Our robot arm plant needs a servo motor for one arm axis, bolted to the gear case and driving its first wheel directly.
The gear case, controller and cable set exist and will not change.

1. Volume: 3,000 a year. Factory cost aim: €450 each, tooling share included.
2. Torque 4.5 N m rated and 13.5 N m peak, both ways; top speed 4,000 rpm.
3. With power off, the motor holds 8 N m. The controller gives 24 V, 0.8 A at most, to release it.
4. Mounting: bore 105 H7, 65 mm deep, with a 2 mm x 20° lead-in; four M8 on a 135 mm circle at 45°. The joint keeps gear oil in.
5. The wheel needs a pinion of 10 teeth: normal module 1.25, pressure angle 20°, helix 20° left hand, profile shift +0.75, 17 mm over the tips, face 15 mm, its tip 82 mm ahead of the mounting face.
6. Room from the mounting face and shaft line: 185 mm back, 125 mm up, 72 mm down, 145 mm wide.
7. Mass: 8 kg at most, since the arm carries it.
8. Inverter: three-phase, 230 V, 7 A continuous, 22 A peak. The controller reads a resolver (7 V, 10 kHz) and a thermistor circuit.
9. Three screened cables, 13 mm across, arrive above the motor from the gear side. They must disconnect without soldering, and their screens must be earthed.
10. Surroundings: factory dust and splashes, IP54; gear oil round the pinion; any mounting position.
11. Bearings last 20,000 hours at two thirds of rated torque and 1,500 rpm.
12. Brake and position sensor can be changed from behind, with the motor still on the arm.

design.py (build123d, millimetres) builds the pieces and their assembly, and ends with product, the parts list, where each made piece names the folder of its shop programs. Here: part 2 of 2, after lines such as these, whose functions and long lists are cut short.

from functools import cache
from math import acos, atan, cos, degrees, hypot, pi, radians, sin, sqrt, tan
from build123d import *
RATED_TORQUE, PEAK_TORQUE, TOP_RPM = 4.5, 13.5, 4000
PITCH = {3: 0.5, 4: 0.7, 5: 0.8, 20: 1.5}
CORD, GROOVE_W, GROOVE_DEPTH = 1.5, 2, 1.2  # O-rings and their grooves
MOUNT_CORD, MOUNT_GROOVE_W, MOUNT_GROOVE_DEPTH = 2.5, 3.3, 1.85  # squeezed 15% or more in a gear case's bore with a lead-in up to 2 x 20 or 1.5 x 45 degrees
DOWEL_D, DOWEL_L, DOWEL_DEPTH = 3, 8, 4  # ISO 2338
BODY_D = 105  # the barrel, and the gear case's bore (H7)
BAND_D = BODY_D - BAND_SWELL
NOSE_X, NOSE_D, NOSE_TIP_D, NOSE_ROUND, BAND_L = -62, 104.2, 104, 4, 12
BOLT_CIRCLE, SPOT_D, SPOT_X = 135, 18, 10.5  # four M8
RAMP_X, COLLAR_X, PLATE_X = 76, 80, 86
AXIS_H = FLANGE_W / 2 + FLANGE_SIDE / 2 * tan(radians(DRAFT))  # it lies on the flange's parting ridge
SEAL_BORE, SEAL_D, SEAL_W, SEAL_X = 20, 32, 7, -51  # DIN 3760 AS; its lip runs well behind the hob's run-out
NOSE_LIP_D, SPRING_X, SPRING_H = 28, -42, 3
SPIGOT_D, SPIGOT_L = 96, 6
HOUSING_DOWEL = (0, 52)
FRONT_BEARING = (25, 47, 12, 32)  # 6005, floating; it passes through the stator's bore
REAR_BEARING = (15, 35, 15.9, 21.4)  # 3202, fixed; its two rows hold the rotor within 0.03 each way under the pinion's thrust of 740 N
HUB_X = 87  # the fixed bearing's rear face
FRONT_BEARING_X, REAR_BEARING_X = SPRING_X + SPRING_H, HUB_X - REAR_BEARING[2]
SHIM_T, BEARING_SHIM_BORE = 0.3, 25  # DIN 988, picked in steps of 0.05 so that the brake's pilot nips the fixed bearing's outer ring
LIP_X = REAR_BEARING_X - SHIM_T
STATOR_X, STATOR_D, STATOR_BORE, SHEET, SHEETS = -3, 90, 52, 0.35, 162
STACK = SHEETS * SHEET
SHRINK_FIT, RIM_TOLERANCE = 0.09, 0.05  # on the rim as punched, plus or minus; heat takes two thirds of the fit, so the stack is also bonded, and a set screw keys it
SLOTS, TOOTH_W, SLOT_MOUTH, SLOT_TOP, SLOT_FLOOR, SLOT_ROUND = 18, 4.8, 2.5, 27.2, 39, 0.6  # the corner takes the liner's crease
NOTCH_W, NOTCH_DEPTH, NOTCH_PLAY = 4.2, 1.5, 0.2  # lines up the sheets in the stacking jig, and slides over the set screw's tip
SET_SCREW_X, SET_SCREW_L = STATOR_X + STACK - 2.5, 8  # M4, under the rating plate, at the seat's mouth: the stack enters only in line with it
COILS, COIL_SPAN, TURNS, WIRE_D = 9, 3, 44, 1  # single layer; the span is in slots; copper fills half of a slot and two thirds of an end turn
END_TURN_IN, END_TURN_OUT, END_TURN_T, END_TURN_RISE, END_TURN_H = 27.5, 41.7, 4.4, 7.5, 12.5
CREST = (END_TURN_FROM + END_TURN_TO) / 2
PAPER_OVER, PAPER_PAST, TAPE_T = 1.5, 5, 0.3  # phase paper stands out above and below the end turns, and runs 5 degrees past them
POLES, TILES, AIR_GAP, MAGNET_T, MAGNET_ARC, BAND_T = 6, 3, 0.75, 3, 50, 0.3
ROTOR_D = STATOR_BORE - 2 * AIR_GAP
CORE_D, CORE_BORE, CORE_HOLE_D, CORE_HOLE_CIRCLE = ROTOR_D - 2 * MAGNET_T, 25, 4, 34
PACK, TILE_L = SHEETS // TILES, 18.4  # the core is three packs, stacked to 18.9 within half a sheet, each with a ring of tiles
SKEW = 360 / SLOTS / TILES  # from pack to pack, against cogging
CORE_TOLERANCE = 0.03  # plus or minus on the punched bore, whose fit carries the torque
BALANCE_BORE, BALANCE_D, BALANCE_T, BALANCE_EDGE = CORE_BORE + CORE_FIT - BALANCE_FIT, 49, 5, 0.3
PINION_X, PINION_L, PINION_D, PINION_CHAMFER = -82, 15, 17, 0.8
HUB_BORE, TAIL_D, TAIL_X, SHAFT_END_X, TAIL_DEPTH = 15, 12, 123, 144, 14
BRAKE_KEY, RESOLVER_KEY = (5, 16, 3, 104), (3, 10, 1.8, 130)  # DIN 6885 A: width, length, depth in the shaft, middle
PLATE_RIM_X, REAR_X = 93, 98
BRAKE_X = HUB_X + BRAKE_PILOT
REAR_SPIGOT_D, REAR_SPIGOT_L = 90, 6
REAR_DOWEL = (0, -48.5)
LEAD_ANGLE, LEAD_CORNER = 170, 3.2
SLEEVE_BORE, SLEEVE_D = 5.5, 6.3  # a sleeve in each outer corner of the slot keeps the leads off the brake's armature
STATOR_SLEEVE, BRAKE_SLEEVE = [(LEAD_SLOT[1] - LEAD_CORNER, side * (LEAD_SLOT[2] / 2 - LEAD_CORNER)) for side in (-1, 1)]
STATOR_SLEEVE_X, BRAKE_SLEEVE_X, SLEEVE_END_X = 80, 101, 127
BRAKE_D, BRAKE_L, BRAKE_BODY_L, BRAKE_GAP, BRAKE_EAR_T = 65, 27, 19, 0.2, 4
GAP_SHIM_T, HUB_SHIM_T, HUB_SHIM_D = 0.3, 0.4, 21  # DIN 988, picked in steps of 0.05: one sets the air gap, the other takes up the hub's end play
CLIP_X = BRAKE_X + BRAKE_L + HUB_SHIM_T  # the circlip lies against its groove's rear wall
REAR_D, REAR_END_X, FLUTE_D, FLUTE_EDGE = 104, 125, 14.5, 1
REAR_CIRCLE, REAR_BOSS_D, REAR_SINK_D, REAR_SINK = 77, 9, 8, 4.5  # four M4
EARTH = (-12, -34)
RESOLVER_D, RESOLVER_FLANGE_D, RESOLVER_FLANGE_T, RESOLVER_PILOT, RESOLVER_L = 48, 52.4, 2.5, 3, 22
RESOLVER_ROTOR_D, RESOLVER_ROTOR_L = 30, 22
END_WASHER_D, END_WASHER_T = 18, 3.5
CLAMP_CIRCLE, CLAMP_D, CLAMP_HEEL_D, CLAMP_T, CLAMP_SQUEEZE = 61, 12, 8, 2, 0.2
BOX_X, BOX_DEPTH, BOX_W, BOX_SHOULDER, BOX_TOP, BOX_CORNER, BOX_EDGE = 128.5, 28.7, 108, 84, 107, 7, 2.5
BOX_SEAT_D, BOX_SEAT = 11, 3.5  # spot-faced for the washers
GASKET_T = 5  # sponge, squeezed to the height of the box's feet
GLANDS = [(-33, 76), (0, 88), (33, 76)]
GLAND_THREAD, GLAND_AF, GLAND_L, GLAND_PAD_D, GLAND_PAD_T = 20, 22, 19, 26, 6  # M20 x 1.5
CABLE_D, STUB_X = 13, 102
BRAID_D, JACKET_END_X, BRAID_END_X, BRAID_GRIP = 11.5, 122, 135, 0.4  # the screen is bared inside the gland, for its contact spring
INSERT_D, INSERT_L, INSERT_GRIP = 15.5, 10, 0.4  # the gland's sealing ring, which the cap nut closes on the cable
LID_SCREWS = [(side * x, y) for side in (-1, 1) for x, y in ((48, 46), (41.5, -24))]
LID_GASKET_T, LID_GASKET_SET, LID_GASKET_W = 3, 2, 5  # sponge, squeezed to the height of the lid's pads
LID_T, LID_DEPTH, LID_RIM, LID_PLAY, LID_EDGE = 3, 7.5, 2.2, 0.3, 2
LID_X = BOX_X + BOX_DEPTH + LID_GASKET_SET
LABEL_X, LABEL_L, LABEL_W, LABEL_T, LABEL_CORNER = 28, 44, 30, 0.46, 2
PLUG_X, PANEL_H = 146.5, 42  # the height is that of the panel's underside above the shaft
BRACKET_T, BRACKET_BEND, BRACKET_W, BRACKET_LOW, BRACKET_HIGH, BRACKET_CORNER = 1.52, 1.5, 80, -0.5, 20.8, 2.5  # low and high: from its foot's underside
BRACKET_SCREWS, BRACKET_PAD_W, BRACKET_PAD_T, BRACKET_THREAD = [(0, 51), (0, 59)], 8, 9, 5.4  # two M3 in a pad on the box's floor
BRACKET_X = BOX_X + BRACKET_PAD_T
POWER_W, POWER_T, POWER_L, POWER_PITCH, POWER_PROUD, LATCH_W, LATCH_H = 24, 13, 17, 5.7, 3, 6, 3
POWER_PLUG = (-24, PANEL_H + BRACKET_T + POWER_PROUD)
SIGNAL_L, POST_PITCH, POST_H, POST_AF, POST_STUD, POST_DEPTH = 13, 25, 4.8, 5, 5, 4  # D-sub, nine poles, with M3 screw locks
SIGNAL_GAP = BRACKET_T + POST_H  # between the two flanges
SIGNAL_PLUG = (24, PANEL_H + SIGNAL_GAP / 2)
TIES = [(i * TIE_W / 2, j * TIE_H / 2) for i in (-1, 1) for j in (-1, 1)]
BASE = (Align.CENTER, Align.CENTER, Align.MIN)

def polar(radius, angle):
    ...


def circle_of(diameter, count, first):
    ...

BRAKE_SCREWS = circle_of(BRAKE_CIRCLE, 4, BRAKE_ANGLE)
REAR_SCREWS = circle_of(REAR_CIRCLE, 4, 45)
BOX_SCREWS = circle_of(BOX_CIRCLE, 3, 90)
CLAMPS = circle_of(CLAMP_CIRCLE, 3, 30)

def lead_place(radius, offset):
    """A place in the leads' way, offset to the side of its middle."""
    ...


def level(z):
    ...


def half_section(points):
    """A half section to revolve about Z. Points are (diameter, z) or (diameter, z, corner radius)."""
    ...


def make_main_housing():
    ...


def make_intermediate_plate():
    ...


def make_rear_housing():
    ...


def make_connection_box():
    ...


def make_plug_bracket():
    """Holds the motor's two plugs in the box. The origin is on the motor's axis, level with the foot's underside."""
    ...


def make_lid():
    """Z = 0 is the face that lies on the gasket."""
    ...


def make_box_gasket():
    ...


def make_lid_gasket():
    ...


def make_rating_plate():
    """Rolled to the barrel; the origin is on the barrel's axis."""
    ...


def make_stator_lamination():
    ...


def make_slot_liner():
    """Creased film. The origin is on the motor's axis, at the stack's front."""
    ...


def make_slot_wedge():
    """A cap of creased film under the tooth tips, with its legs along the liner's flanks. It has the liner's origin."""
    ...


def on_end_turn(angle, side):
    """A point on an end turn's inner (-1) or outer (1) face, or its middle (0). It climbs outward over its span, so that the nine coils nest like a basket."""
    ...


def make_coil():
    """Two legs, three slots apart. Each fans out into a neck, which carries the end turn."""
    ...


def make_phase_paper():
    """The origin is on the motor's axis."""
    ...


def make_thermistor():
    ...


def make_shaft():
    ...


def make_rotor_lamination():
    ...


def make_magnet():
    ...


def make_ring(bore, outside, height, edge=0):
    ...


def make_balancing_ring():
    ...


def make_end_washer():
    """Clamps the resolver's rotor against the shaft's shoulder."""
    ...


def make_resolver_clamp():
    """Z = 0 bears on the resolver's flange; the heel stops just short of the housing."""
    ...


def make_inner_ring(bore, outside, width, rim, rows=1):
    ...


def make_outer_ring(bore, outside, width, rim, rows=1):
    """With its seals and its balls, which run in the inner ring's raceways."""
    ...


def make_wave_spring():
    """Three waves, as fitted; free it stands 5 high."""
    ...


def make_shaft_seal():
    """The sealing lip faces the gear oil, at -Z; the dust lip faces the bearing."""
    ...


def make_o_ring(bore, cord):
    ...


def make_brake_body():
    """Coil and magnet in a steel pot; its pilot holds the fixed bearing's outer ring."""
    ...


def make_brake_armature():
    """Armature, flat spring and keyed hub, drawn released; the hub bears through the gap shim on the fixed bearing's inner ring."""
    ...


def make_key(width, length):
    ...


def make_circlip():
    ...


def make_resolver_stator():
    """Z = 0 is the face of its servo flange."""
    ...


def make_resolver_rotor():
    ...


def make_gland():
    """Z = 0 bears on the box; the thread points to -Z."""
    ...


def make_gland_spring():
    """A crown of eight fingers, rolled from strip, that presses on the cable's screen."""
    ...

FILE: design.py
def make_cable_end(cores, core_d):
    with BuildPart() as cable:
        Cylinder(CABLE_D / 2, JACKET_END_X - STUB_X, align=BASE)
        Cylinder(BRAID_D / 2, BRAID_END_X - STUB_X, align=BASE)
        with Locations(*cores):
            Hole(core_d / 2 + 0.2)
    return cable.part


def make_power_plug():
    """Two rows of four poles with a key, a latch and two ears that snap into a panel; it mates toward +Z from z = 0."""
    under = -POWER_PROUD - BRACKET_T
    with BuildPart() as plug:
        with BuildSketch(Plane.XZ):
            Polygon(*[(POWER_W / 2 + x, z) for x, z in ((-1, under - 2), (2, under - 2), (2, under), (0, under), (0, -POWER_PROUD), (0.7, -POWER_PROUD), (0, -0.3), (-1, -0.3))], align=None)
            mirror(about=Plane.YZ)
        extrude(amount=3, both=True)
        with Locations((0, 0, -POWER_L)):
            Box(POWER_W, POWER_T, POWER_L, align=BASE)
        Box(POWER_W - 3, POWER_T - 3, 9, align=BASE)
        with Locations((POWER_W / 2 - 2.5, POWER_T / 2 - 2.5, 0)):
            Box(2, 2, 9, align=BASE, mode=Mode.SUBTRACT)
        with BuildSketch(Plane.YZ):
            Polygon(*[(POWER_T / 2 + y, z) for y, z in ((0, -8), (LATCH_H, -8), (LATCH_H, 7), (0.1, 5.5), (0.1, 4), (1.6, 4), (1.6, -4), (0, -4))], align=None)
        extrude(amount=LATCH_W / 2, both=True)
    return plug.part


def make_power_socket():
    with BuildPart() as socket:
        Box(POWER_W, POWER_T, POWER_L, align=BASE)
        Box(POWER_W - 2.9, POWER_T - 2.9, 9.2, align=BASE, mode=Mode.SUBTRACT)
        with Locations((POWER_W / 2 - 2.2, POWER_T / 2 - 2.2, 0)):
            Box(2, 2, 9.2, align=BASE)
        with BuildSketch(Plane.YZ):
            Polygon(*[(POWER_T / 2 + y, z) for y, z in ((0, 1), (1.2, 3), (1.2, 4), (0, 4))], align=None)
        extrude(amount=2, both=True)
    return socket.part


def d_shell(grow):
    with BuildSketch() as shell:
        Trapezoid(17.7 + 2 * grow, 8.2 + 2 * grow, 80)
        fillet(shell.vertices(), 2.3 + grow)
    return shell.sketch


def make_d_sub(plug):
    """Nine poles; the plug's shell takes the socket's, and its flange has two clinch nuts. Both mate at z = 0, from either side."""
    way, face = -1 if plug else 1, SIGNAL_GAP / 2
    with BuildPart() as connector:
        with BuildSketch(level(face * way)):
            RectangleRounded(30.8, 12.5, 1)
        extrude(amount=way)
        extrude(level((face + 1) * way) * d_shell(1), amount=(SIGNAL_L - face - 1) * way)
        extrude(level(face * way) * d_shell(0.4 if plug else 0), amount=-6 * way)
        if plug:
            extrude(level(-face) * d_shell(0.05), amount=6, mode=Mode.SUBTRACT)
            with Locations(*[(side * POST_PITCH / 2, 0, -face - 3.5) for side in (-1, 1)]):
                Cylinder(2.5, 2.5, align=BASE)
        with GridLocations(POST_PITCH, 0, 2, 1):
            Hole(1.5 if plug else 1.6)
    return connector.part


def make_jack_post():
    """Z = 0 bears on the panel."""
    with BuildPart() as post:
        with BuildSketch():
            RegularPolygon(POST_AF / 2, 6, major_radius=False, rotation=30)
        extrude(amount=POST_H)
        with Locations((0, 0, -POST_STUD)):
            Cylinder(1.5, POST_STUD, align=BASE)
        with Locations((0, 0, POST_H - POST_DEPTH)):
            Cylinder(1.5, POST_DEPTH, align=BASE, mode=Mode.SUBTRACT)
    return post.part


def make_ring_terminal():
    with BuildPart() as lug:
        with BuildSketch():
            Circle(4)
            with Locations((0, 4)):
                Rectangle(4, 8)
            Circle(2.15, mode=Mode.SUBTRACT)
        extrude(amount=0.8)
        with Locations((0, 6.5, 0)):
            Box(4, 3, 6, align=BASE)
    return lug.part


def make_screw(d, length, head_d, head_h, socket=None):
    """ISO 4762 with a hexagon socket, else ISO 7045 with a cross recess."""
    head = [(head_d, head_h - d / 10), (head_d - d / 5, head_h)] if socket else [(head_d, head_h * 0.42), (head_d * 0.6, head_h, head_d / 3)]
    with BuildPart() as screw:
        revolve(half_section([(0, -length), (d * 0.76, -length), (d, d * 0.12 - length), (d, 0), (head_d, 0), *head, (0, head_h)]), Axis.Z)
        with BuildSketch(level(head_h)):
            if socket:
                RegularPolygon(socket / 2, 6, major_radius=False)
            else:
                Rectangle(d * 0.9, d * 0.2)
                Rectangle(d * 0.2, d * 0.9)
        extrude(amount=-head_h * 0.55, mode=Mode.SUBTRACT)
    return screw.part


def make_set_screw():
    """ISO 4026 M4; the origin is in its top face."""
    with BuildPart() as screw:
        revolve(half_section([(0, -SET_SCREW_L), (3, -SET_SCREW_L), (4, 0.5 - SET_SCREW_L), (4, 0), (0, 0)]), Axis.Z)
        with BuildSketch():
            RegularPolygon(1, 6, major_radius=False)
        extrude(amount=-2.5, mode=Mode.SUBTRACT)
    return screw.part


def make_dowel():
    with BuildPart() as pin:
        Cylinder(DOWEL_D / 2, DOWEL_L, align=BASE)
        chamfer(pin.edges().filter_by(GeomType.CIRCLE), 0.3)
    return pin.part


# ======== Assembly ========

def at(x, place=(0, 0), angle=0):
    """A piece's frame at x along the shaft, at a place across it, turned about the shaft's direction."""
    return Plane((x, place[0], AXIS_H + place[1]), x_dir=(0, 1, 0), z_dir=(1, 0, 0)).location * Rot(0, 0, angle)


def upright(place):
    """A plug's frame in the box: it mates upward, with its latch toward the lid."""
    return Plane((PLUG_X, place[0], AXIS_H + place[1]), x_dir=(0, -1, 0), z_dir=(0, 0, 1)).location


FORWARD = Rot(180, 0, 0)
FOUR_CORES, THREE_PAIRS = circle_of(5.6, 4, 45), circle_of(5, 3, 90)
POWER_CORE_D, BRAKE_CORE_D, PAIR_D = 2.4, 1.8, 2.4
COIL_END_X = STATOR_X + STACK + END_TURN_RISE + END_TURN_H
WRAP_XS = [STATOR_X - END_TURN_RISE - END_TURN_H - PAPER_OVER, COIL_END_X - END_TURN_H - PAPER_OVER]  # of papers and tapes, front and rear
SENSED = (5, 6, 7)  # three neighbouring coils, one of each phase, carry a thermistor on their crest
POSTS = [(SIGNAL_PLUG[0] + side * POST_PITCH / 2, PANEL_H + BRACKET_T) for side in (-1, 1)]
O_RINGS = [(BODY_D - 2 * MOUNT_GROOVE_DEPTH, MOUNT_CORD), *[(d - 2 * GROOVE_DEPTH, CORD) for d in (SPIGOT_D, REAR_SPIGOT_D)]]  # as fitted: each is the next smaller stock size, stretched

if __name__ == "__main__":
    stator_sheet, rotor_sheet, liner, wedge, coil = make_stator_lamination(), make_rotor_lamination(), make_slot_liner(), make_slot_wedge(), make_coil()
    magnet, balancing_ring, clamp, gland, dowel = make_magnet(), make_balancing_ring(), make_resolver_clamp(), make_gland(), make_dowel()
    housing_screw, rear_screw, brake_screw = make_screw(5, 25, 8.5, 5, 4), make_screw(4, 40, 7, 4, 3), make_screw(4, 12, 7, 4, 3)
    box_screw, clamp_screw, lid_screw = make_screw(5, 16, 8.5, 5, 4), make_screw(3, 10, 5.5, 3, 2.5), make_screw(5, 14, 9.5, 3.7)
    box_washer, spring_washer, gland_insert = make_ring(5.3, 10, 1), make_ring(5.3, 10, 0.5), make_ring(CABLE_D - INSERT_GRIP, INSERT_D, INSERT_L)
    paper, tape, thermistor = make_phase_paper(), make_ring(2 * END_TURN_OUT, 2 * (END_TURN_OUT + TAPE_T), END_TURN_H + 2 * PAPER_OVER), make_thermistor()
    gland_spring, jack_post, lock_screw, bracket_screw = make_gland_spring(), make_jack_post(), make_screw(3, 4, 5.6, 2.4), make_screw(3, 6, 5.6, 2.4)
    slot_angles = [k * 360 / SLOTS for k in range(SLOTS)]
    tile_angles = [(k - 1) * SKEW + p * 360 / POLES for k in range(TILES) for p in range(POLES)]
    stack_middle, rotor_end, clamp_x = STATOR_X + STACK / 2, TAIL_X + RESOLVER_ROTOR_L, REAR_END_X + RESOLVER_FLANGE_T
    assembly = Compound(children=[
        at(0) * make_main_housing(),  # Main housing-1
        at(PLATE_X) * make_intermediate_plate(),  # Intermediate plate-1
        at(REAR_X) * make_rear_housing(),  # Rear housing-1
        at(BOX_X) * make_connection_box(),  # Connection box-1
        at(LID_X) * make_lid(),  # Lid-1
        at((REAR_END_X + BOX_X - GASKET_T) / 2) * make_box_gasket(),  # Box gasket-1
        at(LID_X - (LID_GASKET_SET + LID_GASKET_T) / 2) * make_lid_gasket(),  # Lid gasket-1
        at(LABEL_X, angle=-90) * make_rating_plate(),  # Rating plate-1
        *[at(STATOR_X + k * SHEET, angle=180) * stator_sheet for k in range(SHEETS)],  # Stator lamination
        at(SET_SCREW_X, (0, NOTCH_DEPTH - NOTCH_PLAY - STATOR_D / 2 - SET_SCREW_L)) * Rot(90, 0, 0) * make_set_screw(),  # Stator screw-1
        *[at(STATOR_X, angle=a) * liner for a in slot_angles],  # Slot liner
        *[at(STATOR_X, angle=a) * wedge for a in slot_angles],  # Slot wedge
        *[at(stack_middle, angle=a) * coil for a in slot_angles[::2]],  # Coil
        *[at(x, angle=a) * paper for x in WRAP_XS for a in slot_angles[::2]],  # Phase paper
        *[at(x) * tape for x in WRAP_XS],  # End-turn tape
        *[at(COIL_END_X, angle=k * 360 / COILS) * Pos(on_end_turn(CREST, 0)) * Rot(0, 0, CREST - 11) * thermistor for k in SENSED],  # Thermistor
        at(0) * make_shaft(),  # Shaft-1
        *[at(STATOR_X + k * SHEET, angle=(k // PACK - 1) * SKEW) * rotor_sheet for k in range(SHEETS)],  # Rotor lamination
        *[at(STATOR_X + (k // POLES + 0.5) * PACK * SHEET - TILE_L / 2, angle=a) * magnet for k, a in enumerate(tile_angles)],  # Magnet
        at(STATOR_X) * make_ring(ROTOR_D, ROTOR_D + 2 * BAND_T, STACK),  # Rotor band-1
        *[at(x) * balancing_ring for x in (STATOR_X - BALANCE_T, STATOR_X + STACK)],  # Balancing ring
        at(FRONT_BEARING_X) * make_inner_ring(*FRONT_BEARING),  # Front bearing inner ring-1
        at(FRONT_BEARING_X) * make_outer_ring(*FRONT_BEARING),  # Front bearing outer ring-1
        at(LIP_X) * make_ring(BEARING_SHIM_BORE, REAR_BEARING[1] - 0.1, SHIM_T),  # Bearing shim-1
        at(REAR_BEARING_X) * make_inner_ring(*REAR_BEARING, rows=2),  # Rear bearing inner ring-1
        at(REAR_BEARING_X) * make_outer_ring(*REAR_BEARING, rows=2),  # Rear bearing outer ring-1
        at(SPRING_X) * make_wave_spring(),  # Wave spring-1
        at(SEAL_X) * make_shaft_seal(),  # Shaft seal-1
        at(-MOUNT_GROOVE_W / 2) * make_o_ring(*O_RINGS[0]),  # Mounting O-ring-1
        at(PLATE_X - SPIGOT_L / 2) * make_o_ring(*O_RINGS[1]),  # Plate O-ring-1
        at(REAR_X - REAR_SPIGOT_L / 2) * make_o_ring(*O_RINGS[2]),  # Rear O-ring-1
        *[at(x - DOWEL_DEPTH, place) * dowel for x, place in ((PLATE_X, HOUSING_DOWEL), (REAR_X, REAR_DOWEL))],  # Dowel
        *[at(REAR_X, place) * housing_screw for place in TIES],  # Housing screw
        at(BRAKE_X) * make_brake_body(),  # Brake body-1
        at(BRAKE_X) * make_brake_armature(),  # Brake armature-1
        at(BRAKE_KEY[3], (0, HUB_BORE / 2 - BRAKE_KEY[2]), 90) * Rot(0, 90, 0) * make_key(*BRAKE_KEY[:2]),  # Key-1
        at(HUB_X) * make_ring(HUB_BORE + 0.1, HUB_SHIM_D, GAP_SHIM_T),  # Gap shim-1
        at(CLIP_X - HUB_SHIM_T) * make_ring(HUB_BORE + 0.1, HUB_SHIM_D, HUB_SHIM_T),  # Hub shim-1
        at(CLIP_X) * make_circlip(),  # Circlip-1
        *[at(BRAKE_X + BRAKE_EAR_T, place) * brake_screw for place in BRAKE_SCREWS],  # Brake screw
        *[at(REAR_END_X - REAR_SINK, place) * rear_screw for place in REAR_SCREWS],  # Rear housing screw
        at(STATOR_SLEEVE_X, lead_place(*STATOR_SLEEVE)) * make_ring(SLEEVE_BORE, SLEEVE_D, SLEEVE_END_X - STATOR_SLEEVE_X),  # Plate lead sleeve-1
        at(BRAKE_SLEEVE_X, lead_place(*BRAKE_SLEEVE)) * make_ring(SLEEVE_BORE, SLEEVE_D, SLEEVE_END_X - BRAKE_SLEEVE_X),  # Rear lead sleeve-1
        at(REAR_END_X) * make_resolver_stator(),  # Resolver stator-1
        at(TAIL_X) * make_resolver_rotor(),  # Resolver rotor-1
        at(RESOLVER_KEY[3], (0, TAIL_D / 2 - RESOLVER_KEY[2]), 90) * Rot(0, 90, 0) * make_key(*RESOLVER_KEY[:2]),  # Resolver key-1
        at(rotor_end) * make_end_washer(),  # End washer-1
        at(rotor_end + END_WASHER_T) * box_screw,  # End screw-1
        *[at(clamp_x, place) * clamp for place in CLAMPS],  # Resolver clamp
        *[at(clamp_x + CLAMP_T, place) * clamp_screw for place in CLAMPS],  # Clamp screw
        at(REAR_END_X, EARTH, 90) * make_ring_terminal(),  # Earth terminal-1
        at(REAR_END_X + 0.8, EARTH) * make_ring(4.3, 9, 0.5),  # Earth washer-1
        at(REAR_END_X + 1.3, EARTH) * make_screw(4, 8, 8, 3.1),  # Earth screw-1
        *[at(BOX_X + BOX_SEAT, place) * box_washer for place in BOX_SCREWS],  # Box washer
        *[at(BOX_X + BOX_SEAT + 1, place) * spring_washer for place in BOX_SCREWS],  # Box spring washer
        *[at(BOX_X + BOX_SEAT + 1.5, place) * box_screw for place in BOX_SCREWS],  # Box screw
        *[at(BOX_X, place) * FORWARD * gland for place in GLANDS],  # Cable gland
        *[at(BOX_X - GLAND_L, place) * gland_insert for place in GLANDS],  # Gland insert
        *[at(JACKET_END_X + 1, place) * gland_spring for place in GLANDS],  # Gland spring
        at(STUB_X, GLANDS[0]) * make_cable_end(FOUR_CORES, POWER_CORE_D),  # Power cable-1
        at(STUB_X, GLANDS[1]) * make_cable_end(FOUR_CORES, BRAKE_CORE_D),  # Brake cable-1
        at(STUB_X, GLANDS[2]) * make_cable_end(THREE_PAIRS, PAIR_D),  # Resolver cable-1
        at(BRACKET_X) * make_plug_bracket(),  # Plug bracket-1
        *[at(BRACKET_X + BRACKET_T, place) * bracket_screw for place in BRACKET_SCREWS],  # Bracket screw
        upright(POWER_PLUG) * make_power_plug(),  # Power plug-1
        upright(POWER_PLUG) * make_power_socket(),  # Power socket-1
        upright(SIGNAL_PLUG) * make_d_sub(True),  # Resolver plug-1
        upright(SIGNAL_PLUG) * make_d_sub(False),  # Resolver socket-1
        *[upright(place) * jack_post for place in POSTS],  # Jack post
        *[upright(place) * Pos(0, 0, POST_H + 1) * lock_screw for place in POSTS],  # Lock screw
        *[at(LID_X + LID_T, place) * lid_screw for place in LID_SCREWS],  # Lid screw
    ])

    ORANGE = "#e2661a paint"

    def made(folder, material, finish, **more):
        return {"folder": folder, "material": material, "finish": finish, **more}

    def unit(name, finish, material, grams, **more):
        return {"bought": name, "finish": finish, "material": material, "grams": grams, **more}

    def copies(name, count):
        return [f"{name}-{k + 1}" for k in range(count)]

    def tapped(d, places, z0, z1):
        return [{"male": False, "d": d, "pitch": PITCH[d], "from": [*p, z0], "to": [*p, z1]} for p in places]

    def round_seat(d, z, size):
        return {"at": [d / 2, 0, z], "size": size}

    def put(names, way, travel):
        return {"put": [names] if isinstance(names, str) else names, "from": way, "travel": travel}

    BACK, FRONT, UP, DOWN = [1, 0, 0], [-1, 0, 0], [0, 0, 1], [0, 0, -1]
    stator_sheets, rotor_sheets, magnets = copies("Stator lamination", SHEETS), copies("Rotor lamination", SHEETS), copies("Magnet", POLES * TILES)
    packs = [rotor_sheets[k * PACK:(k + 1) * PACK] for k in range(TILES)]
    liners, wedges, coils = copies("Slot liner", SLOTS), copies("Slot wedge", SLOTS), copies("Coil", COILS)
    papers, thermistors = copies("Phase paper", 2 * COILS), copies("Thermistor", len(SENSED))
    sleeves, cable_ends = ["Plate lead sleeve-1", "Rear lead sleeve-1"], ["Power cable-1", "Brake cable-1", "Resolver cable-1"]
    GLAND = "EMC cable gland M20 x 1.5 with O-ring and screen contact spring, brass, IP68, for cables of 8 to 13"
    BRAKE = "permanent-magnet holding brake 9 N m, 24 V 15 W, with suppressor"
    FIXED_BEARING = "double-row angular contact ball bearing 3202-2RS, 15 x 35 x 15.9"
    SLEEVING = f"varnished glass sleeving, bore {SLEEVE_BORE}, class H"
    RESOLVER = "brushless resolver size 21, one speed, 7 V 10 kHz"

    def point(x, place):
        return [x, place[0], AXIS_H + place[1]]

    def lead(d, finish, *way):
        """A wire through points (x, place, direction)."""
        return {"d": d, "finish": finish, "through": [["frame", point(x, place), direction] for x, place, direction in way]}

    def shifted(place, by):
        return place[0] + by[0], place[1] + by[1]

    def pole(number, end):
        """Poles 1 to 4 lie toward the motor, 5 to 8 toward the lid; end is -1 on the plug and 1 on the socket."""
        row, column = divmod(number - 1, 4)
        return PLUG_X + (row - 0.5) * POWER_PITCH, shifted(POWER_PLUG, ((column - 1.5) * POWER_PITCH, end * POWER_L)), UP

    def pair(number, end):
        return PLUG_X, shifted(SIGNAL_PLUG, ((number - 1) * 5, end * SIGNAL_L)), UP

    def over_end_turns(d, radius, first, last):
        """Laced on top of the rear end turns and their papers, from one angle to another."""
        steps, way = max(round(abs(last - first) / 30), 1), 1 if last > first else -1
        angles = [first + (last - first) * k / steps for k in range(steps + 1)]
        return [(COIL_END_X + PAPER_OVER + d / 2, polar(radius, a), [0, *polar(way, a + 90)]) for a in angles]

    def on_coil(k, angle, way=1):
        """Where a lead leaves a coil's rear end turn, at an angle from its first leg, going round one way or the other."""
        about = k * 360 / COILS + angle
        return COIL_END_X, polar(hypot(*on_end_turn(angle, 0)), about), [0, *polar(way, about + 90)]

    def link(first, last, angle, radius):
        """From one coil to another, at the same angle on each."""
        track = over_end_turns(LINK_D, radius, first * 360 / COILS + angle + 16, last * 360 / COILS + angle - 16)
        return lead(LINK_D, LINK, on_coil(first, angle + 3), *track, on_coil(last, angle - 3))

    def on_bead(k, way):
        """Where a lead meets a thermistor, on one side or the other, always going round the same way."""
        angle = k * 360 / COILS + CREST + 5 * way
        return COIL_END_X + 2, polar(hypot(*on_end_turn(CREST + 5 * way, 0)), angle), [0, *polar(-1, angle + 90)]

    def to_plug(sleeve, x, seat, number):
        place = shifted(lead_place(*sleeve), seat)
        return (x, place, BACK), (SLEEVE_END_X, place, BACK), pole(number, -1)

    def out_through(gland, core):
        return [(x, shifted(GLANDS[gland], core), FRONT) for x in (BRAID_END_X, STUB_X - 2)]

    def stator_lead(d, colour, way, seat, number):
        return lead(d, colour, *way, *to_plug(STATOR_SLEEVE, STATOR_SLEEVE_X + 2, circle_of(3.4, 5, 90)[seat], number))

    # Supplies, all from the robot's controller, which fuses them and whose stop circuit cuts both the inverter and the brake's 24 V:
    #   inverter, 3 x 230 V, 6.1 A rated, 19 A peak (warm: 0.74 and 0.71 N m an ampere): power cable (1.5 mm2), poles 2 to 4, coils U, V, W in star
    #   protective earth: power cable, pole 1, earth screw on the rear housing; bare joint faces, feet and pads bond the other castings
    #   PTC input, 5 V, 2 mA: brake cable, poles 5 and 6, three thermistors in series, one on each phase
    #   brake output, 24 V, 0.63 A: brake cable (0.5 mm2), poles 7 (+) and 8 (-), brake coil
    #   resolver input, 7 V at 10 kHz, 50 mA: resolver cable, D-sub, three screened pairs (excitation, sine, cosine)
    #   screens: each cable's braid, its gland's contact spring, the gland's bare thread, the box, protective earth
    # The stator comes with its leads sleeved and its plug on; the brake's two contacts click into that plug.
    LINK_D, LINK = 1.8, "#a8431c plastic"  # winding wire in glass sleeving
    cables = [
        *[link(k, k + 3, *((6, 28.6), (6, 30.5), (50, 38.3))[k % 3]) for k in range(2, 8)],  # the coils of each phase in series
        *[link(k, k + 1, CREST, 34.4) for k in (8, 9)],  # star point
        stator_lead(2, "red plastic", [on_coil(3, 16), *over_end_turns(2, 35, 148, 156)], 0, 2),  # U
        stator_lead(2, "blue plastic", [on_coil(4, 52, -1), *over_end_turns(2, 40.3, 198, 185)], 2, 3),  # V
        stator_lead(2, "black plastic", [on_coil(2, 40), *over_end_turns(2, 40.3, 134, 156)], 1, 4),  # W
        lead(2, "green plastic", (REAR_END_X + 6, shifted(EARTH, (-6.5, 0)), BACK), (PLUG_X - 2, (-33, -14), [0, -0.4, 1]), pole(1, -1)),  # earth
        stator_lead(1, "white plastic", [on_bead(SENSED[0], -1), *over_end_turns(1, 34.5, 205, 182)], 3, 5),  # thermistors
        *[lead(1, "white plastic", on_bead(b, -1), on_bead(a, 1)) for a, b in zip(SENSED, SENSED[1:])],
        stator_lead(1, "white plastic", [on_bead(SENSED[-1], 1), *over_end_turns(1, 32.2, 295, 182)], 4, 6),
        *[lead(1.2, "yellow plastic", (BRAKE_X + 5, lead_place(BRAKE_D / 2, BRAKE_SLEEVE[1] + side), [1, *polar(1, LEAD_ANGLE)]), *to_plug(BRAKE_SLEEVE, BRAKE_SLEEVE_X, (0, -0.7 * side), number))
          for side, number in ((-1, 7), (1, 8))],  # brake
        *[lead(1.6, colour, (PLUG_X - 5, polar(RESOLVER_D / 2, angle), [0, *polar(1, angle)]), pair(k, -1))
          for k, (angle, colour) in enumerate(((52, "red plastic"), (45, "yellow plastic"), (38, "blue plastic")))],  # resolver
        *[lead(POWER_CORE_D, "#e4dfcb plastic", pole(k + 1, 1), *out_through(0, FOUR_CORES[core])) for k, core in enumerate((2, 1, 0, 3))],
        *[lead(BRAKE_CORE_D, "#e4dfcb plastic", pole(k + 5, 1), *out_through(1, FOUR_CORES[core])) for k, core in enumerate((1, 2, 0, 3))],
        *[lead(PAIR_D, "#e4dfcb plastic", pair(k, 1), *out_through(2, THREE_PAIRS[core])) for k, core in enumerate((1, 0, 2))],
    ]

    product = {
        "name": "AC servo motor for a robot axis, with brake, resolver and helical pinion",
        "yearly": 3000,
        "part_of": "industrial robot arm",
        "stands": False,
        "mounted": ["Main housing-1"],
        "pieces": {
            "Main housing": made("main_housing", "aluminium A356", ORANGE),  # one casting; its nose is masked and stays bare
            "Intermediate plate": made("intermediate_plate", "aluminium A356", ORANGE),
            "Rear housing": made("rear_housing", "aluminium A356", ORANGE),
            "Connection box": made("connection_box", "aluminium A356", ORANGE, threads=tapped(GLAND_THREAD, GLANDS, 0, GLAND_PAD_T)),
            "Lid": made("lid", "aluminium A380", ORANGE),
            "Box gasket": made("box_gasket", "foam", "#b4541a rubber"),  # both gaskets are closed-cell nitrile sponge; this one's rim is painted over
            "Lid gasket": made("lid_gasket", "foam", "black rubber"),
            "Rating plate": made("rating_plate", "aluminium 5052-H32", "aluminium"),
            "Stator lamination": made("stator_lamination", "electrical steel M270-35A", "steel"),
            "Stator screw": {"bought": f"ISO4026 M4x{SET_SCREW_L}"},
            "Slot liner": made("slot_liner", "PET", "#efe9d6 plastic", flexible=True),
            "Slot wedge": made("slot_wedge", "PET", "#efe9d6 plastic", flexible=True),
            "Phase paper": made("phase_paper", "PET", "#efe9d6 plastic"),
            "Coil": unit(f"enamelled copper winding wire {WIRE_D:.1f} mm, class H, {TURNS} turns", "copper", "copper", 74),
            "End-turn tape": unit("woven glass tape 0.15 mm, class H, two layers", "#f2efe4 plastic", "glass", 2),
            "Thermistor": unit("PTC thermistor 130 C, one bead of a triplet to DIN 44082", "blue plastic", "PA6", 0.1),
            "Shaft": made("shaft", "case-hardening steel 16MnCr5", "steel"),
            "Rotor lamination": made("rotor_lamination", "electrical steel M270-35A", "steel"),
            "Magnet": unit(f"NdFeB arc magnet N42UH, {TILE_L} long, {MAGNET_T} thick", "nickel", "steel", 8.6),
            "Rotor band": unit("glass-epoxy banding tape 0.1 mm, three layers", "#c9b77a plastic", "glass", 5),
            "Balancing ring": made("balancing_ring", "aluminium 6061-T6", "aluminium"),
            "Front bearing inner ring": {"bought": "BEARING 6005"},
            "Front bearing outer ring": {"bought": "BEARING 6005"},
            "Bearing shim": unit("shim ring DIN 988 25 x 35 x 0.3", "steel", "steel", 1.1),
            "Rear bearing inner ring": unit(FIXED_BEARING, "steel", "bearing steel 100Cr6", 20),
            "Rear bearing outer ring": unit(FIXED_BEARING, "steel", "bearing steel 100Cr6", 46),
            "Wave spring": unit("wave spring washer 46 x 39 x 0.5, free height 5", "blackened steel", "spring steel", 2),
            "Shaft seal": unit(f"shaft seal DIN 3760 AS {SEAL_BORE} x {SEAL_D} x {SEAL_W}, FKM", "#5b3a29 rubber", "rubber FKM", 6),
            **{name: {"bought": f"ORING {int(bore)}x{cord}"} for name, (bore, cord) in zip(("Mounting O-ring", "Plate O-ring", "Rear O-ring"), O_RINGS)},
            "Dowel": {"bought": "ISO2338 3x8"},
            "Housing screw": {"bought": "ISO4762 M5x25", "finish": ORANGE},
            "Brake body": unit(BRAKE, "zinc steel", "steel", 370),
            "Brake armature": unit(BRAKE, "steel", "steel", 170),
            "Key": unit("parallel key DIN 6885 A 5 x 5 x 16", "steel", "steel C45", 3),
            "Gap shim": unit(f"shim ring DIN 988 15 x 21 x {GAP_SHIM_T}", "steel", "steel", 0.4),
            "Hub shim": unit(f"shim ring DIN 988 15 x 21 x {HUB_SHIM_T}", "steel", "steel", 0.5),
            "Circlip": unit("circlip DIN 471 15 x 1", "blackened steel", "spring steel", 0.7, flexible=True),
            "Brake screw": {"bought": "ISO4762 M4x12"},
            "Rear housing screw": {"bought": "ISO4762 M4x40"},
            "Plate lead sleeve": unit(SLEEVING, "#a8431c plastic", "glass", 0.7),
            "Rear lead sleeve": unit(SLEEVING, "#a8431c plastic", "glass", 0.4),
            "Resolver stator": unit(RESOLVER, "stainless steel", "steel", 160),
            "Resolver rotor": unit(RESOLVER, "steel", "steel", 85),
            "Resolver key": unit("parallel key DIN 6885 A 3 x 3 x 10", "steel", "steel C45", 0.7),
            "End washer": made("end_washer", "free-cutting steel 11SMnPb30", "zinc steel"),
            "End screw": {"bought": "ISO4762 M5x16"},
            "Resolver clamp": made("resolver_clamp", "free-cutting steel 11SMnPb30", "zinc steel"),
            "Clamp screw": {"bought": "ISO4762 M3x10"},
            "Earth terminal": unit("flag ring terminal M4, 1.5 mm2, tinned", "tin", "copper", 1),
            "Earth washer": {"bought": "DIN137 M4"},
            "Earth screw": {"bought": "ISO7045 M4x8"},
            "Box washer": {"bought": "ISO7089 M5"},
            "Box spring washer": {"bought": "DIN137 M5"},
            "Box screw": {"bought": "ISO4762 M5x16"},
            "Cable gland": unit(GLAND, ORANGE, "brass", 36,
                                threads=[{"male": True, "d": GLAND_THREAD, "pitch": PITCH[GLAND_THREAD], "from": [0, 0, 0], "to": [0, 0, -GLAND_PAD_T]}]),
            "Gland insert": unit(GLAND, "black rubber", "rubber NBR", 0.8),
            "Gland spring": unit(GLAND, "nickel", "phosphor bronze", 0.4, flexible=True),
            "Power cable": unit("screened robot cable 4 G 1.5, 600 V, 13 across", ORANGE, "PVC", 7),
            "Brake cable": unit("screened robot cable 4 x 0.5, 13 across", ORANGE, "PVC", 6),
            "Resolver cable": unit("screened robot cable, 3 screened pairs 0.25, 13 across", ORANGE, "PVC", 6),
            "Plug bracket": made("plug_bracket", "galvanised steel DX51D", "zinc steel"),
            "Bracket screw": {"bought": "ISO7045 M3x6"},
            "Power plug": unit("keyed 8-pole panel plug with snap ears, pitch 5.7, 600 V 20 A", "black plastic", "PA6", 9),
            "Power socket": unit("keyed 8-pole socket, pitch 5.7, 600 V 20 A", "black plastic", "PA6", 7),
            "Resolver plug": unit("D-sub plug, 9 poles, with M3 clinch nuts", "nickel", "steel", 7,
                                  threads=tapped(3, [(side * POST_PITCH / 2, 0) for side in (-1, 1)], -SIGNAL_GAP / 2, -SIGNAL_GAP / 2 - 3.5)),
            "Resolver socket": unit("D-sub socket, 9 poles", "nickel", "steel", 7),
            "Jack post": unit(f"D-sub screw lock M3, hexagon {POST_AF}, {POST_H} high", "nickel", "brass", 0.9,
                              threads=[{"male": True, "d": 3, "pitch": PITCH[3], "from": [0, 0, 0], "to": [0, 0, -POST_STUD]}, *tapped(3, [(0, 0)], POST_H, POST_H - POST_DEPTH)]),
            "Lock screw": {"bought": "ISO7045 M3x4"},
            "Lid screw": {"bought": "ISO7045 M5x14", "finish": ORANGE},
        },
        "bodies": {
            "frame": ["Main housing-1"],
            "rotor": ["Shaft-1", *rotor_sheets, *magnets, "Rotor band-1", *copies("Balancing ring", 2), "Front bearing inner ring-1", "Rear bearing inner ring-1",
                      "Brake armature-1", "Key-1", "Gap shim-1", "Hub shim-1", "Circlip-1", "Resolver rotor-1", "Resolver key-1", "End washer-1", "End screw-1"],
        },
        "joins": [  # besides these, every screw without a spring washer has medium thread locker
            *[[a, b, "glue"] for stack in (stator_sheets, *packs) for a, b in zip(stack, stack[1:])],  # bonding varnish on the strip
            [stator_sheets[0], "Main housing-1", "press"],
            [stator_sheets[-1], "Main housing-1", "press"],  # the whole rim is shrunk in with retaining compound for 180 C
            *[[name, stator_sheets[0], "glue"] for name in liners],  # impregnating resin, which bonds the whole winding to all the sheets
            *[[name, coils[(k - COIL_SPAN * (k % 2)) // 2], "glue"] for k, name in enumerate(wedges)],
            *[[name, liners[2 * k], "glue"] for k, name in enumerate(coils)],
            *[[name, coils[k % COILS], "glue"] for k, name in enumerate(papers)],
            *[[name, coils[0], "tie"] for name in copies("End-turn tape", 2)],
            *[[name, coils[k], "glue"] for name, k in zip(thermistors, SENSED)],
            *[[name, "Shaft-1", "press"] for name in (*[pack[end] for pack in packs for end in (0, -1)], *copies("Balancing ring", 2), "Front bearing inner ring-1", "Rear bearing inner ring-1")],
            *[[name, "Rotor band-1", "glue"] for name in magnets],  # the same epoxy beds each tile on the 54 sheets under it
            ["Balancing ring-1", rotor_sheets[0], "glue"],
            ["Balancing ring-2", rotor_sheets[-1], "glue"],
            ["Shaft seal-1", "Main housing-1", "press"],
            ["Rating plate-1", "Main housing-1", "glue"],
            *[[name, "Rear housing-1", "glue"] for name in sleeves],  # a bead of silicone, which also shuts the slot against the brake's dust
            *[[name, "Intermediate plate-1", "press"] for name in copies("Dowel", 2)],
            ["Circlip-1", "Shaft-1", "snap"],
            *[[name, f"Gland insert-{k + 1}", "clamp"] for k, name in enumerate(cable_ends)],
            ["Power plug-1", "Power socket-1", "snap"],
            ["Power plug-1", "Plug bracket-1", "snap"],
        ],
        "tolerances": {
            "Main housing": {"features": [round_seat(STATOR_D - SHRINK_FIT, stack_middle, "JS6"), round_seat(BAND_D, -BAND_L / 2, "js6")]},
            "Stator lamination": {"features": [round_seat(STATOR_D, SHEET / 2, [-RIM_TOLERANCE, RIM_TOLERANCE])]},
            "Rotor lamination": {"features": [round_seat(CORE_BORE, SHEET / 2, [-CORE_TOLERANCE, CORE_TOLERANCE])]},
        },
        "joints": [{"name": "shaft", "type": "hinge", "on": "frame", "moves": "rotor", "at": [0, 0, AXIS_H], "axis": [1, 0, 0]}],
        "drives": [{"joint": "shaft", "by": [coils[0], magnets[0]], "rated": RATED_TORQUE, "peak": PEAK_TORQUE, "speed": TOP_RPM * 6, "brake": True}],
        "cables": cables,
        "order": [  # O-rings and the circlip are stretched over what lies in their way
            {"group": "stator", "steps": [
                {"put": [stator_sheets[0]]},
                *[put(name, BACK, 5) for name in stator_sheets[1:]],
                put(liners, BACK, 65),
                *[{"put": [name], "in_place": "wound"} for name in coils],
                put(wedges, BACK, 85),  # before the end turns are pressed to shape
                put(papers[:COILS], FRONT, 20), put(papers[COILS:], BACK, 20),
                put(thermistors, BACK, 10),
                *[{"put": [name], "in_place": "wound"} for name in copies("End-turn tape", 2)]]},
            {"group": "plate", "steps": [
                {"put": ["Intermediate plate-1"]},
                put("Dowel-1", FRONT, 15), put("Dowel-2", BACK, 15), put("Plate O-ring-1", FRONT, 25),
                put("Bearing shim-1", BACK, 35),  # picked by depth gauge; the outer ring is a slip fit, so it can be changed
                put(["Rear bearing inner ring-1", "Rear bearing outer ring-1"], BACK, 35)]},
            {"group": "rotor", "steps": [
                {"put": ["Shaft-1"]},
                put("Balancing ring-1", BACK, 160),
                *[step for k, pack in enumerate(packs) for step in (
                    {"group": f"pack {k + 1}", "steps": [{"put": [pack[0]]}, *[put(name, BACK, 5) for name in pack[1:]]]},
                    put(f"@pack {k + 1}", BACK, 155))],  # a jig clocks each pack from the keyways
                put("Balancing ring-2", BACK, 100),
                *[put(magnets[p::POLES], [0, *polar(1, p * 360 / POLES)], 6) for p in range(POLES)],  # laid in from outside, once all pressing on the core is done
                {"put": ["Rotor band-1"], "in_place": "wound"},
                put(["Front bearing inner ring-1", "Front bearing outer ring-1"], FRONT, 60),
                put("@plate", BACK, 80)]},  # pressed on by the inner ring, with the shaft backed on its front collar
            {"group": "rear housing", "steps": [{"put": ["Rear housing-1"]}, put("Rear O-ring-1", FRONT, 10)]},
            {"group": "plugs", "steps": [  # made up beside the box, on the leads' slack
                {"put": ["Plug bracket-1"]},
                put(["Power plug-1", "Resolver plug-1"], DOWN, 20), put(copies("Jack post", 2), UP, 10),
                put(["Power socket-1", "Resolver socket-1"], UP, 15), put(copies("Lock screw", 2), UP, 15)]},
            {"put": ["Main housing-1"]},
            put("Stator screw-1", DOWN, 15),  # set to depth in sealant: it is the key that the stack's notch slides along
            put("@stator", BACK, 115),  # with retaining compound on its cold rim, into the housing at 150 C
            put("Wave spring-1", BACK, 135),
            put("@rotor", BACK, 175),  # held off the stator at both ends: by a guide sleeve through the nose, and by the plate on guide rods in the ribs
            put(copies("Housing screw", 4), BACK, 30),
            put("Gap shim-1", BACK, 60),
            {"put": ["Key-1"], "path": [[0, 0, 6], [60, 0, 0]]},
            put(["Brake body-1", "Brake armature-1"], BACK, 60),
            put(copies("Brake screw", 4), BACK, 40),
            put("Hub shim-1", BACK, 35), put("Circlip-1", BACK, 35),
            put("@rear housing", BACK, 55),
            put(copies("Rear housing screw", 4), BACK, 50),
            *[put(name, BACK, 50) for name in sleeves],  # they come on the leads, and are pushed down along them
            {"put": ["Resolver key-1"], "path": [[0, 0, 4], [25, 0, 0]]},
            put(["Resolver stator-1", "Resolver rotor-1"], BACK, 30),
            put("End washer-1", BACK, 10), put("End screw-1", BACK, 20),
            put(copies("Resolver clamp", 3), BACK, 30), put(copies("Clamp screw", 3), BACK, 35),
            put("Earth terminal-1", BACK, 30), put("Earth washer-1", BACK, 30), put("Earth screw-1", BACK, 35),
            put("Shaft seal-1", FRONT, 45),
            put("Box gasket-1", BACK, 35), put("Connection box-1", BACK, 35),
            put(copies("Box washer", 3), BACK, 35), put(copies("Box spring washer", 3), BACK, 35), put(copies("Box screw", 3), BACK, 45),
            *[put([f"Cable gland-{k + 1}", f"Gland insert-{k + 1}", f"Gland spring-{k + 1}"], FRONT, 12) for k in range(len(GLANDS))],
            put(cable_ends, FRONT, 30),
            put("@plugs", BACK, 25), put(copies("Bracket screw", 2), BACK, 30),
            put("Lid gasket-1", BACK, 10), put("Lid-1", BACK, 15), put(copies("Lid screw", 4), BACK, 20),
            put("Rating plate-1", DOWN, 15),
            put("Mounting O-ring-1", FRONT, 90),
        ],
        "show": [{"move": {"shaft": 720}, "seconds": 2.5}, {"move": {"shaft": -360}, "seconds": 2.5}, {"move": {"shaft": 0}, "seconds": 1.5}],
        "spec": {
            "grams": 7000,
            "volts": 230, "ip": 54,
            "mates": [["Main housing-1", f"PCD {BOLT_CIRCLE}"]],
            "loads": [{"joint": "shaft", "newton_metres": PEAK_TORQUE},
                      {"on": "Shaft-1", "newtons": 2200, "way": [0, 0, -1], "at": [PINION_X + PINION_L / 2, 0, AXIS_H]}],  # the tooth force at peak torque
        },
    }
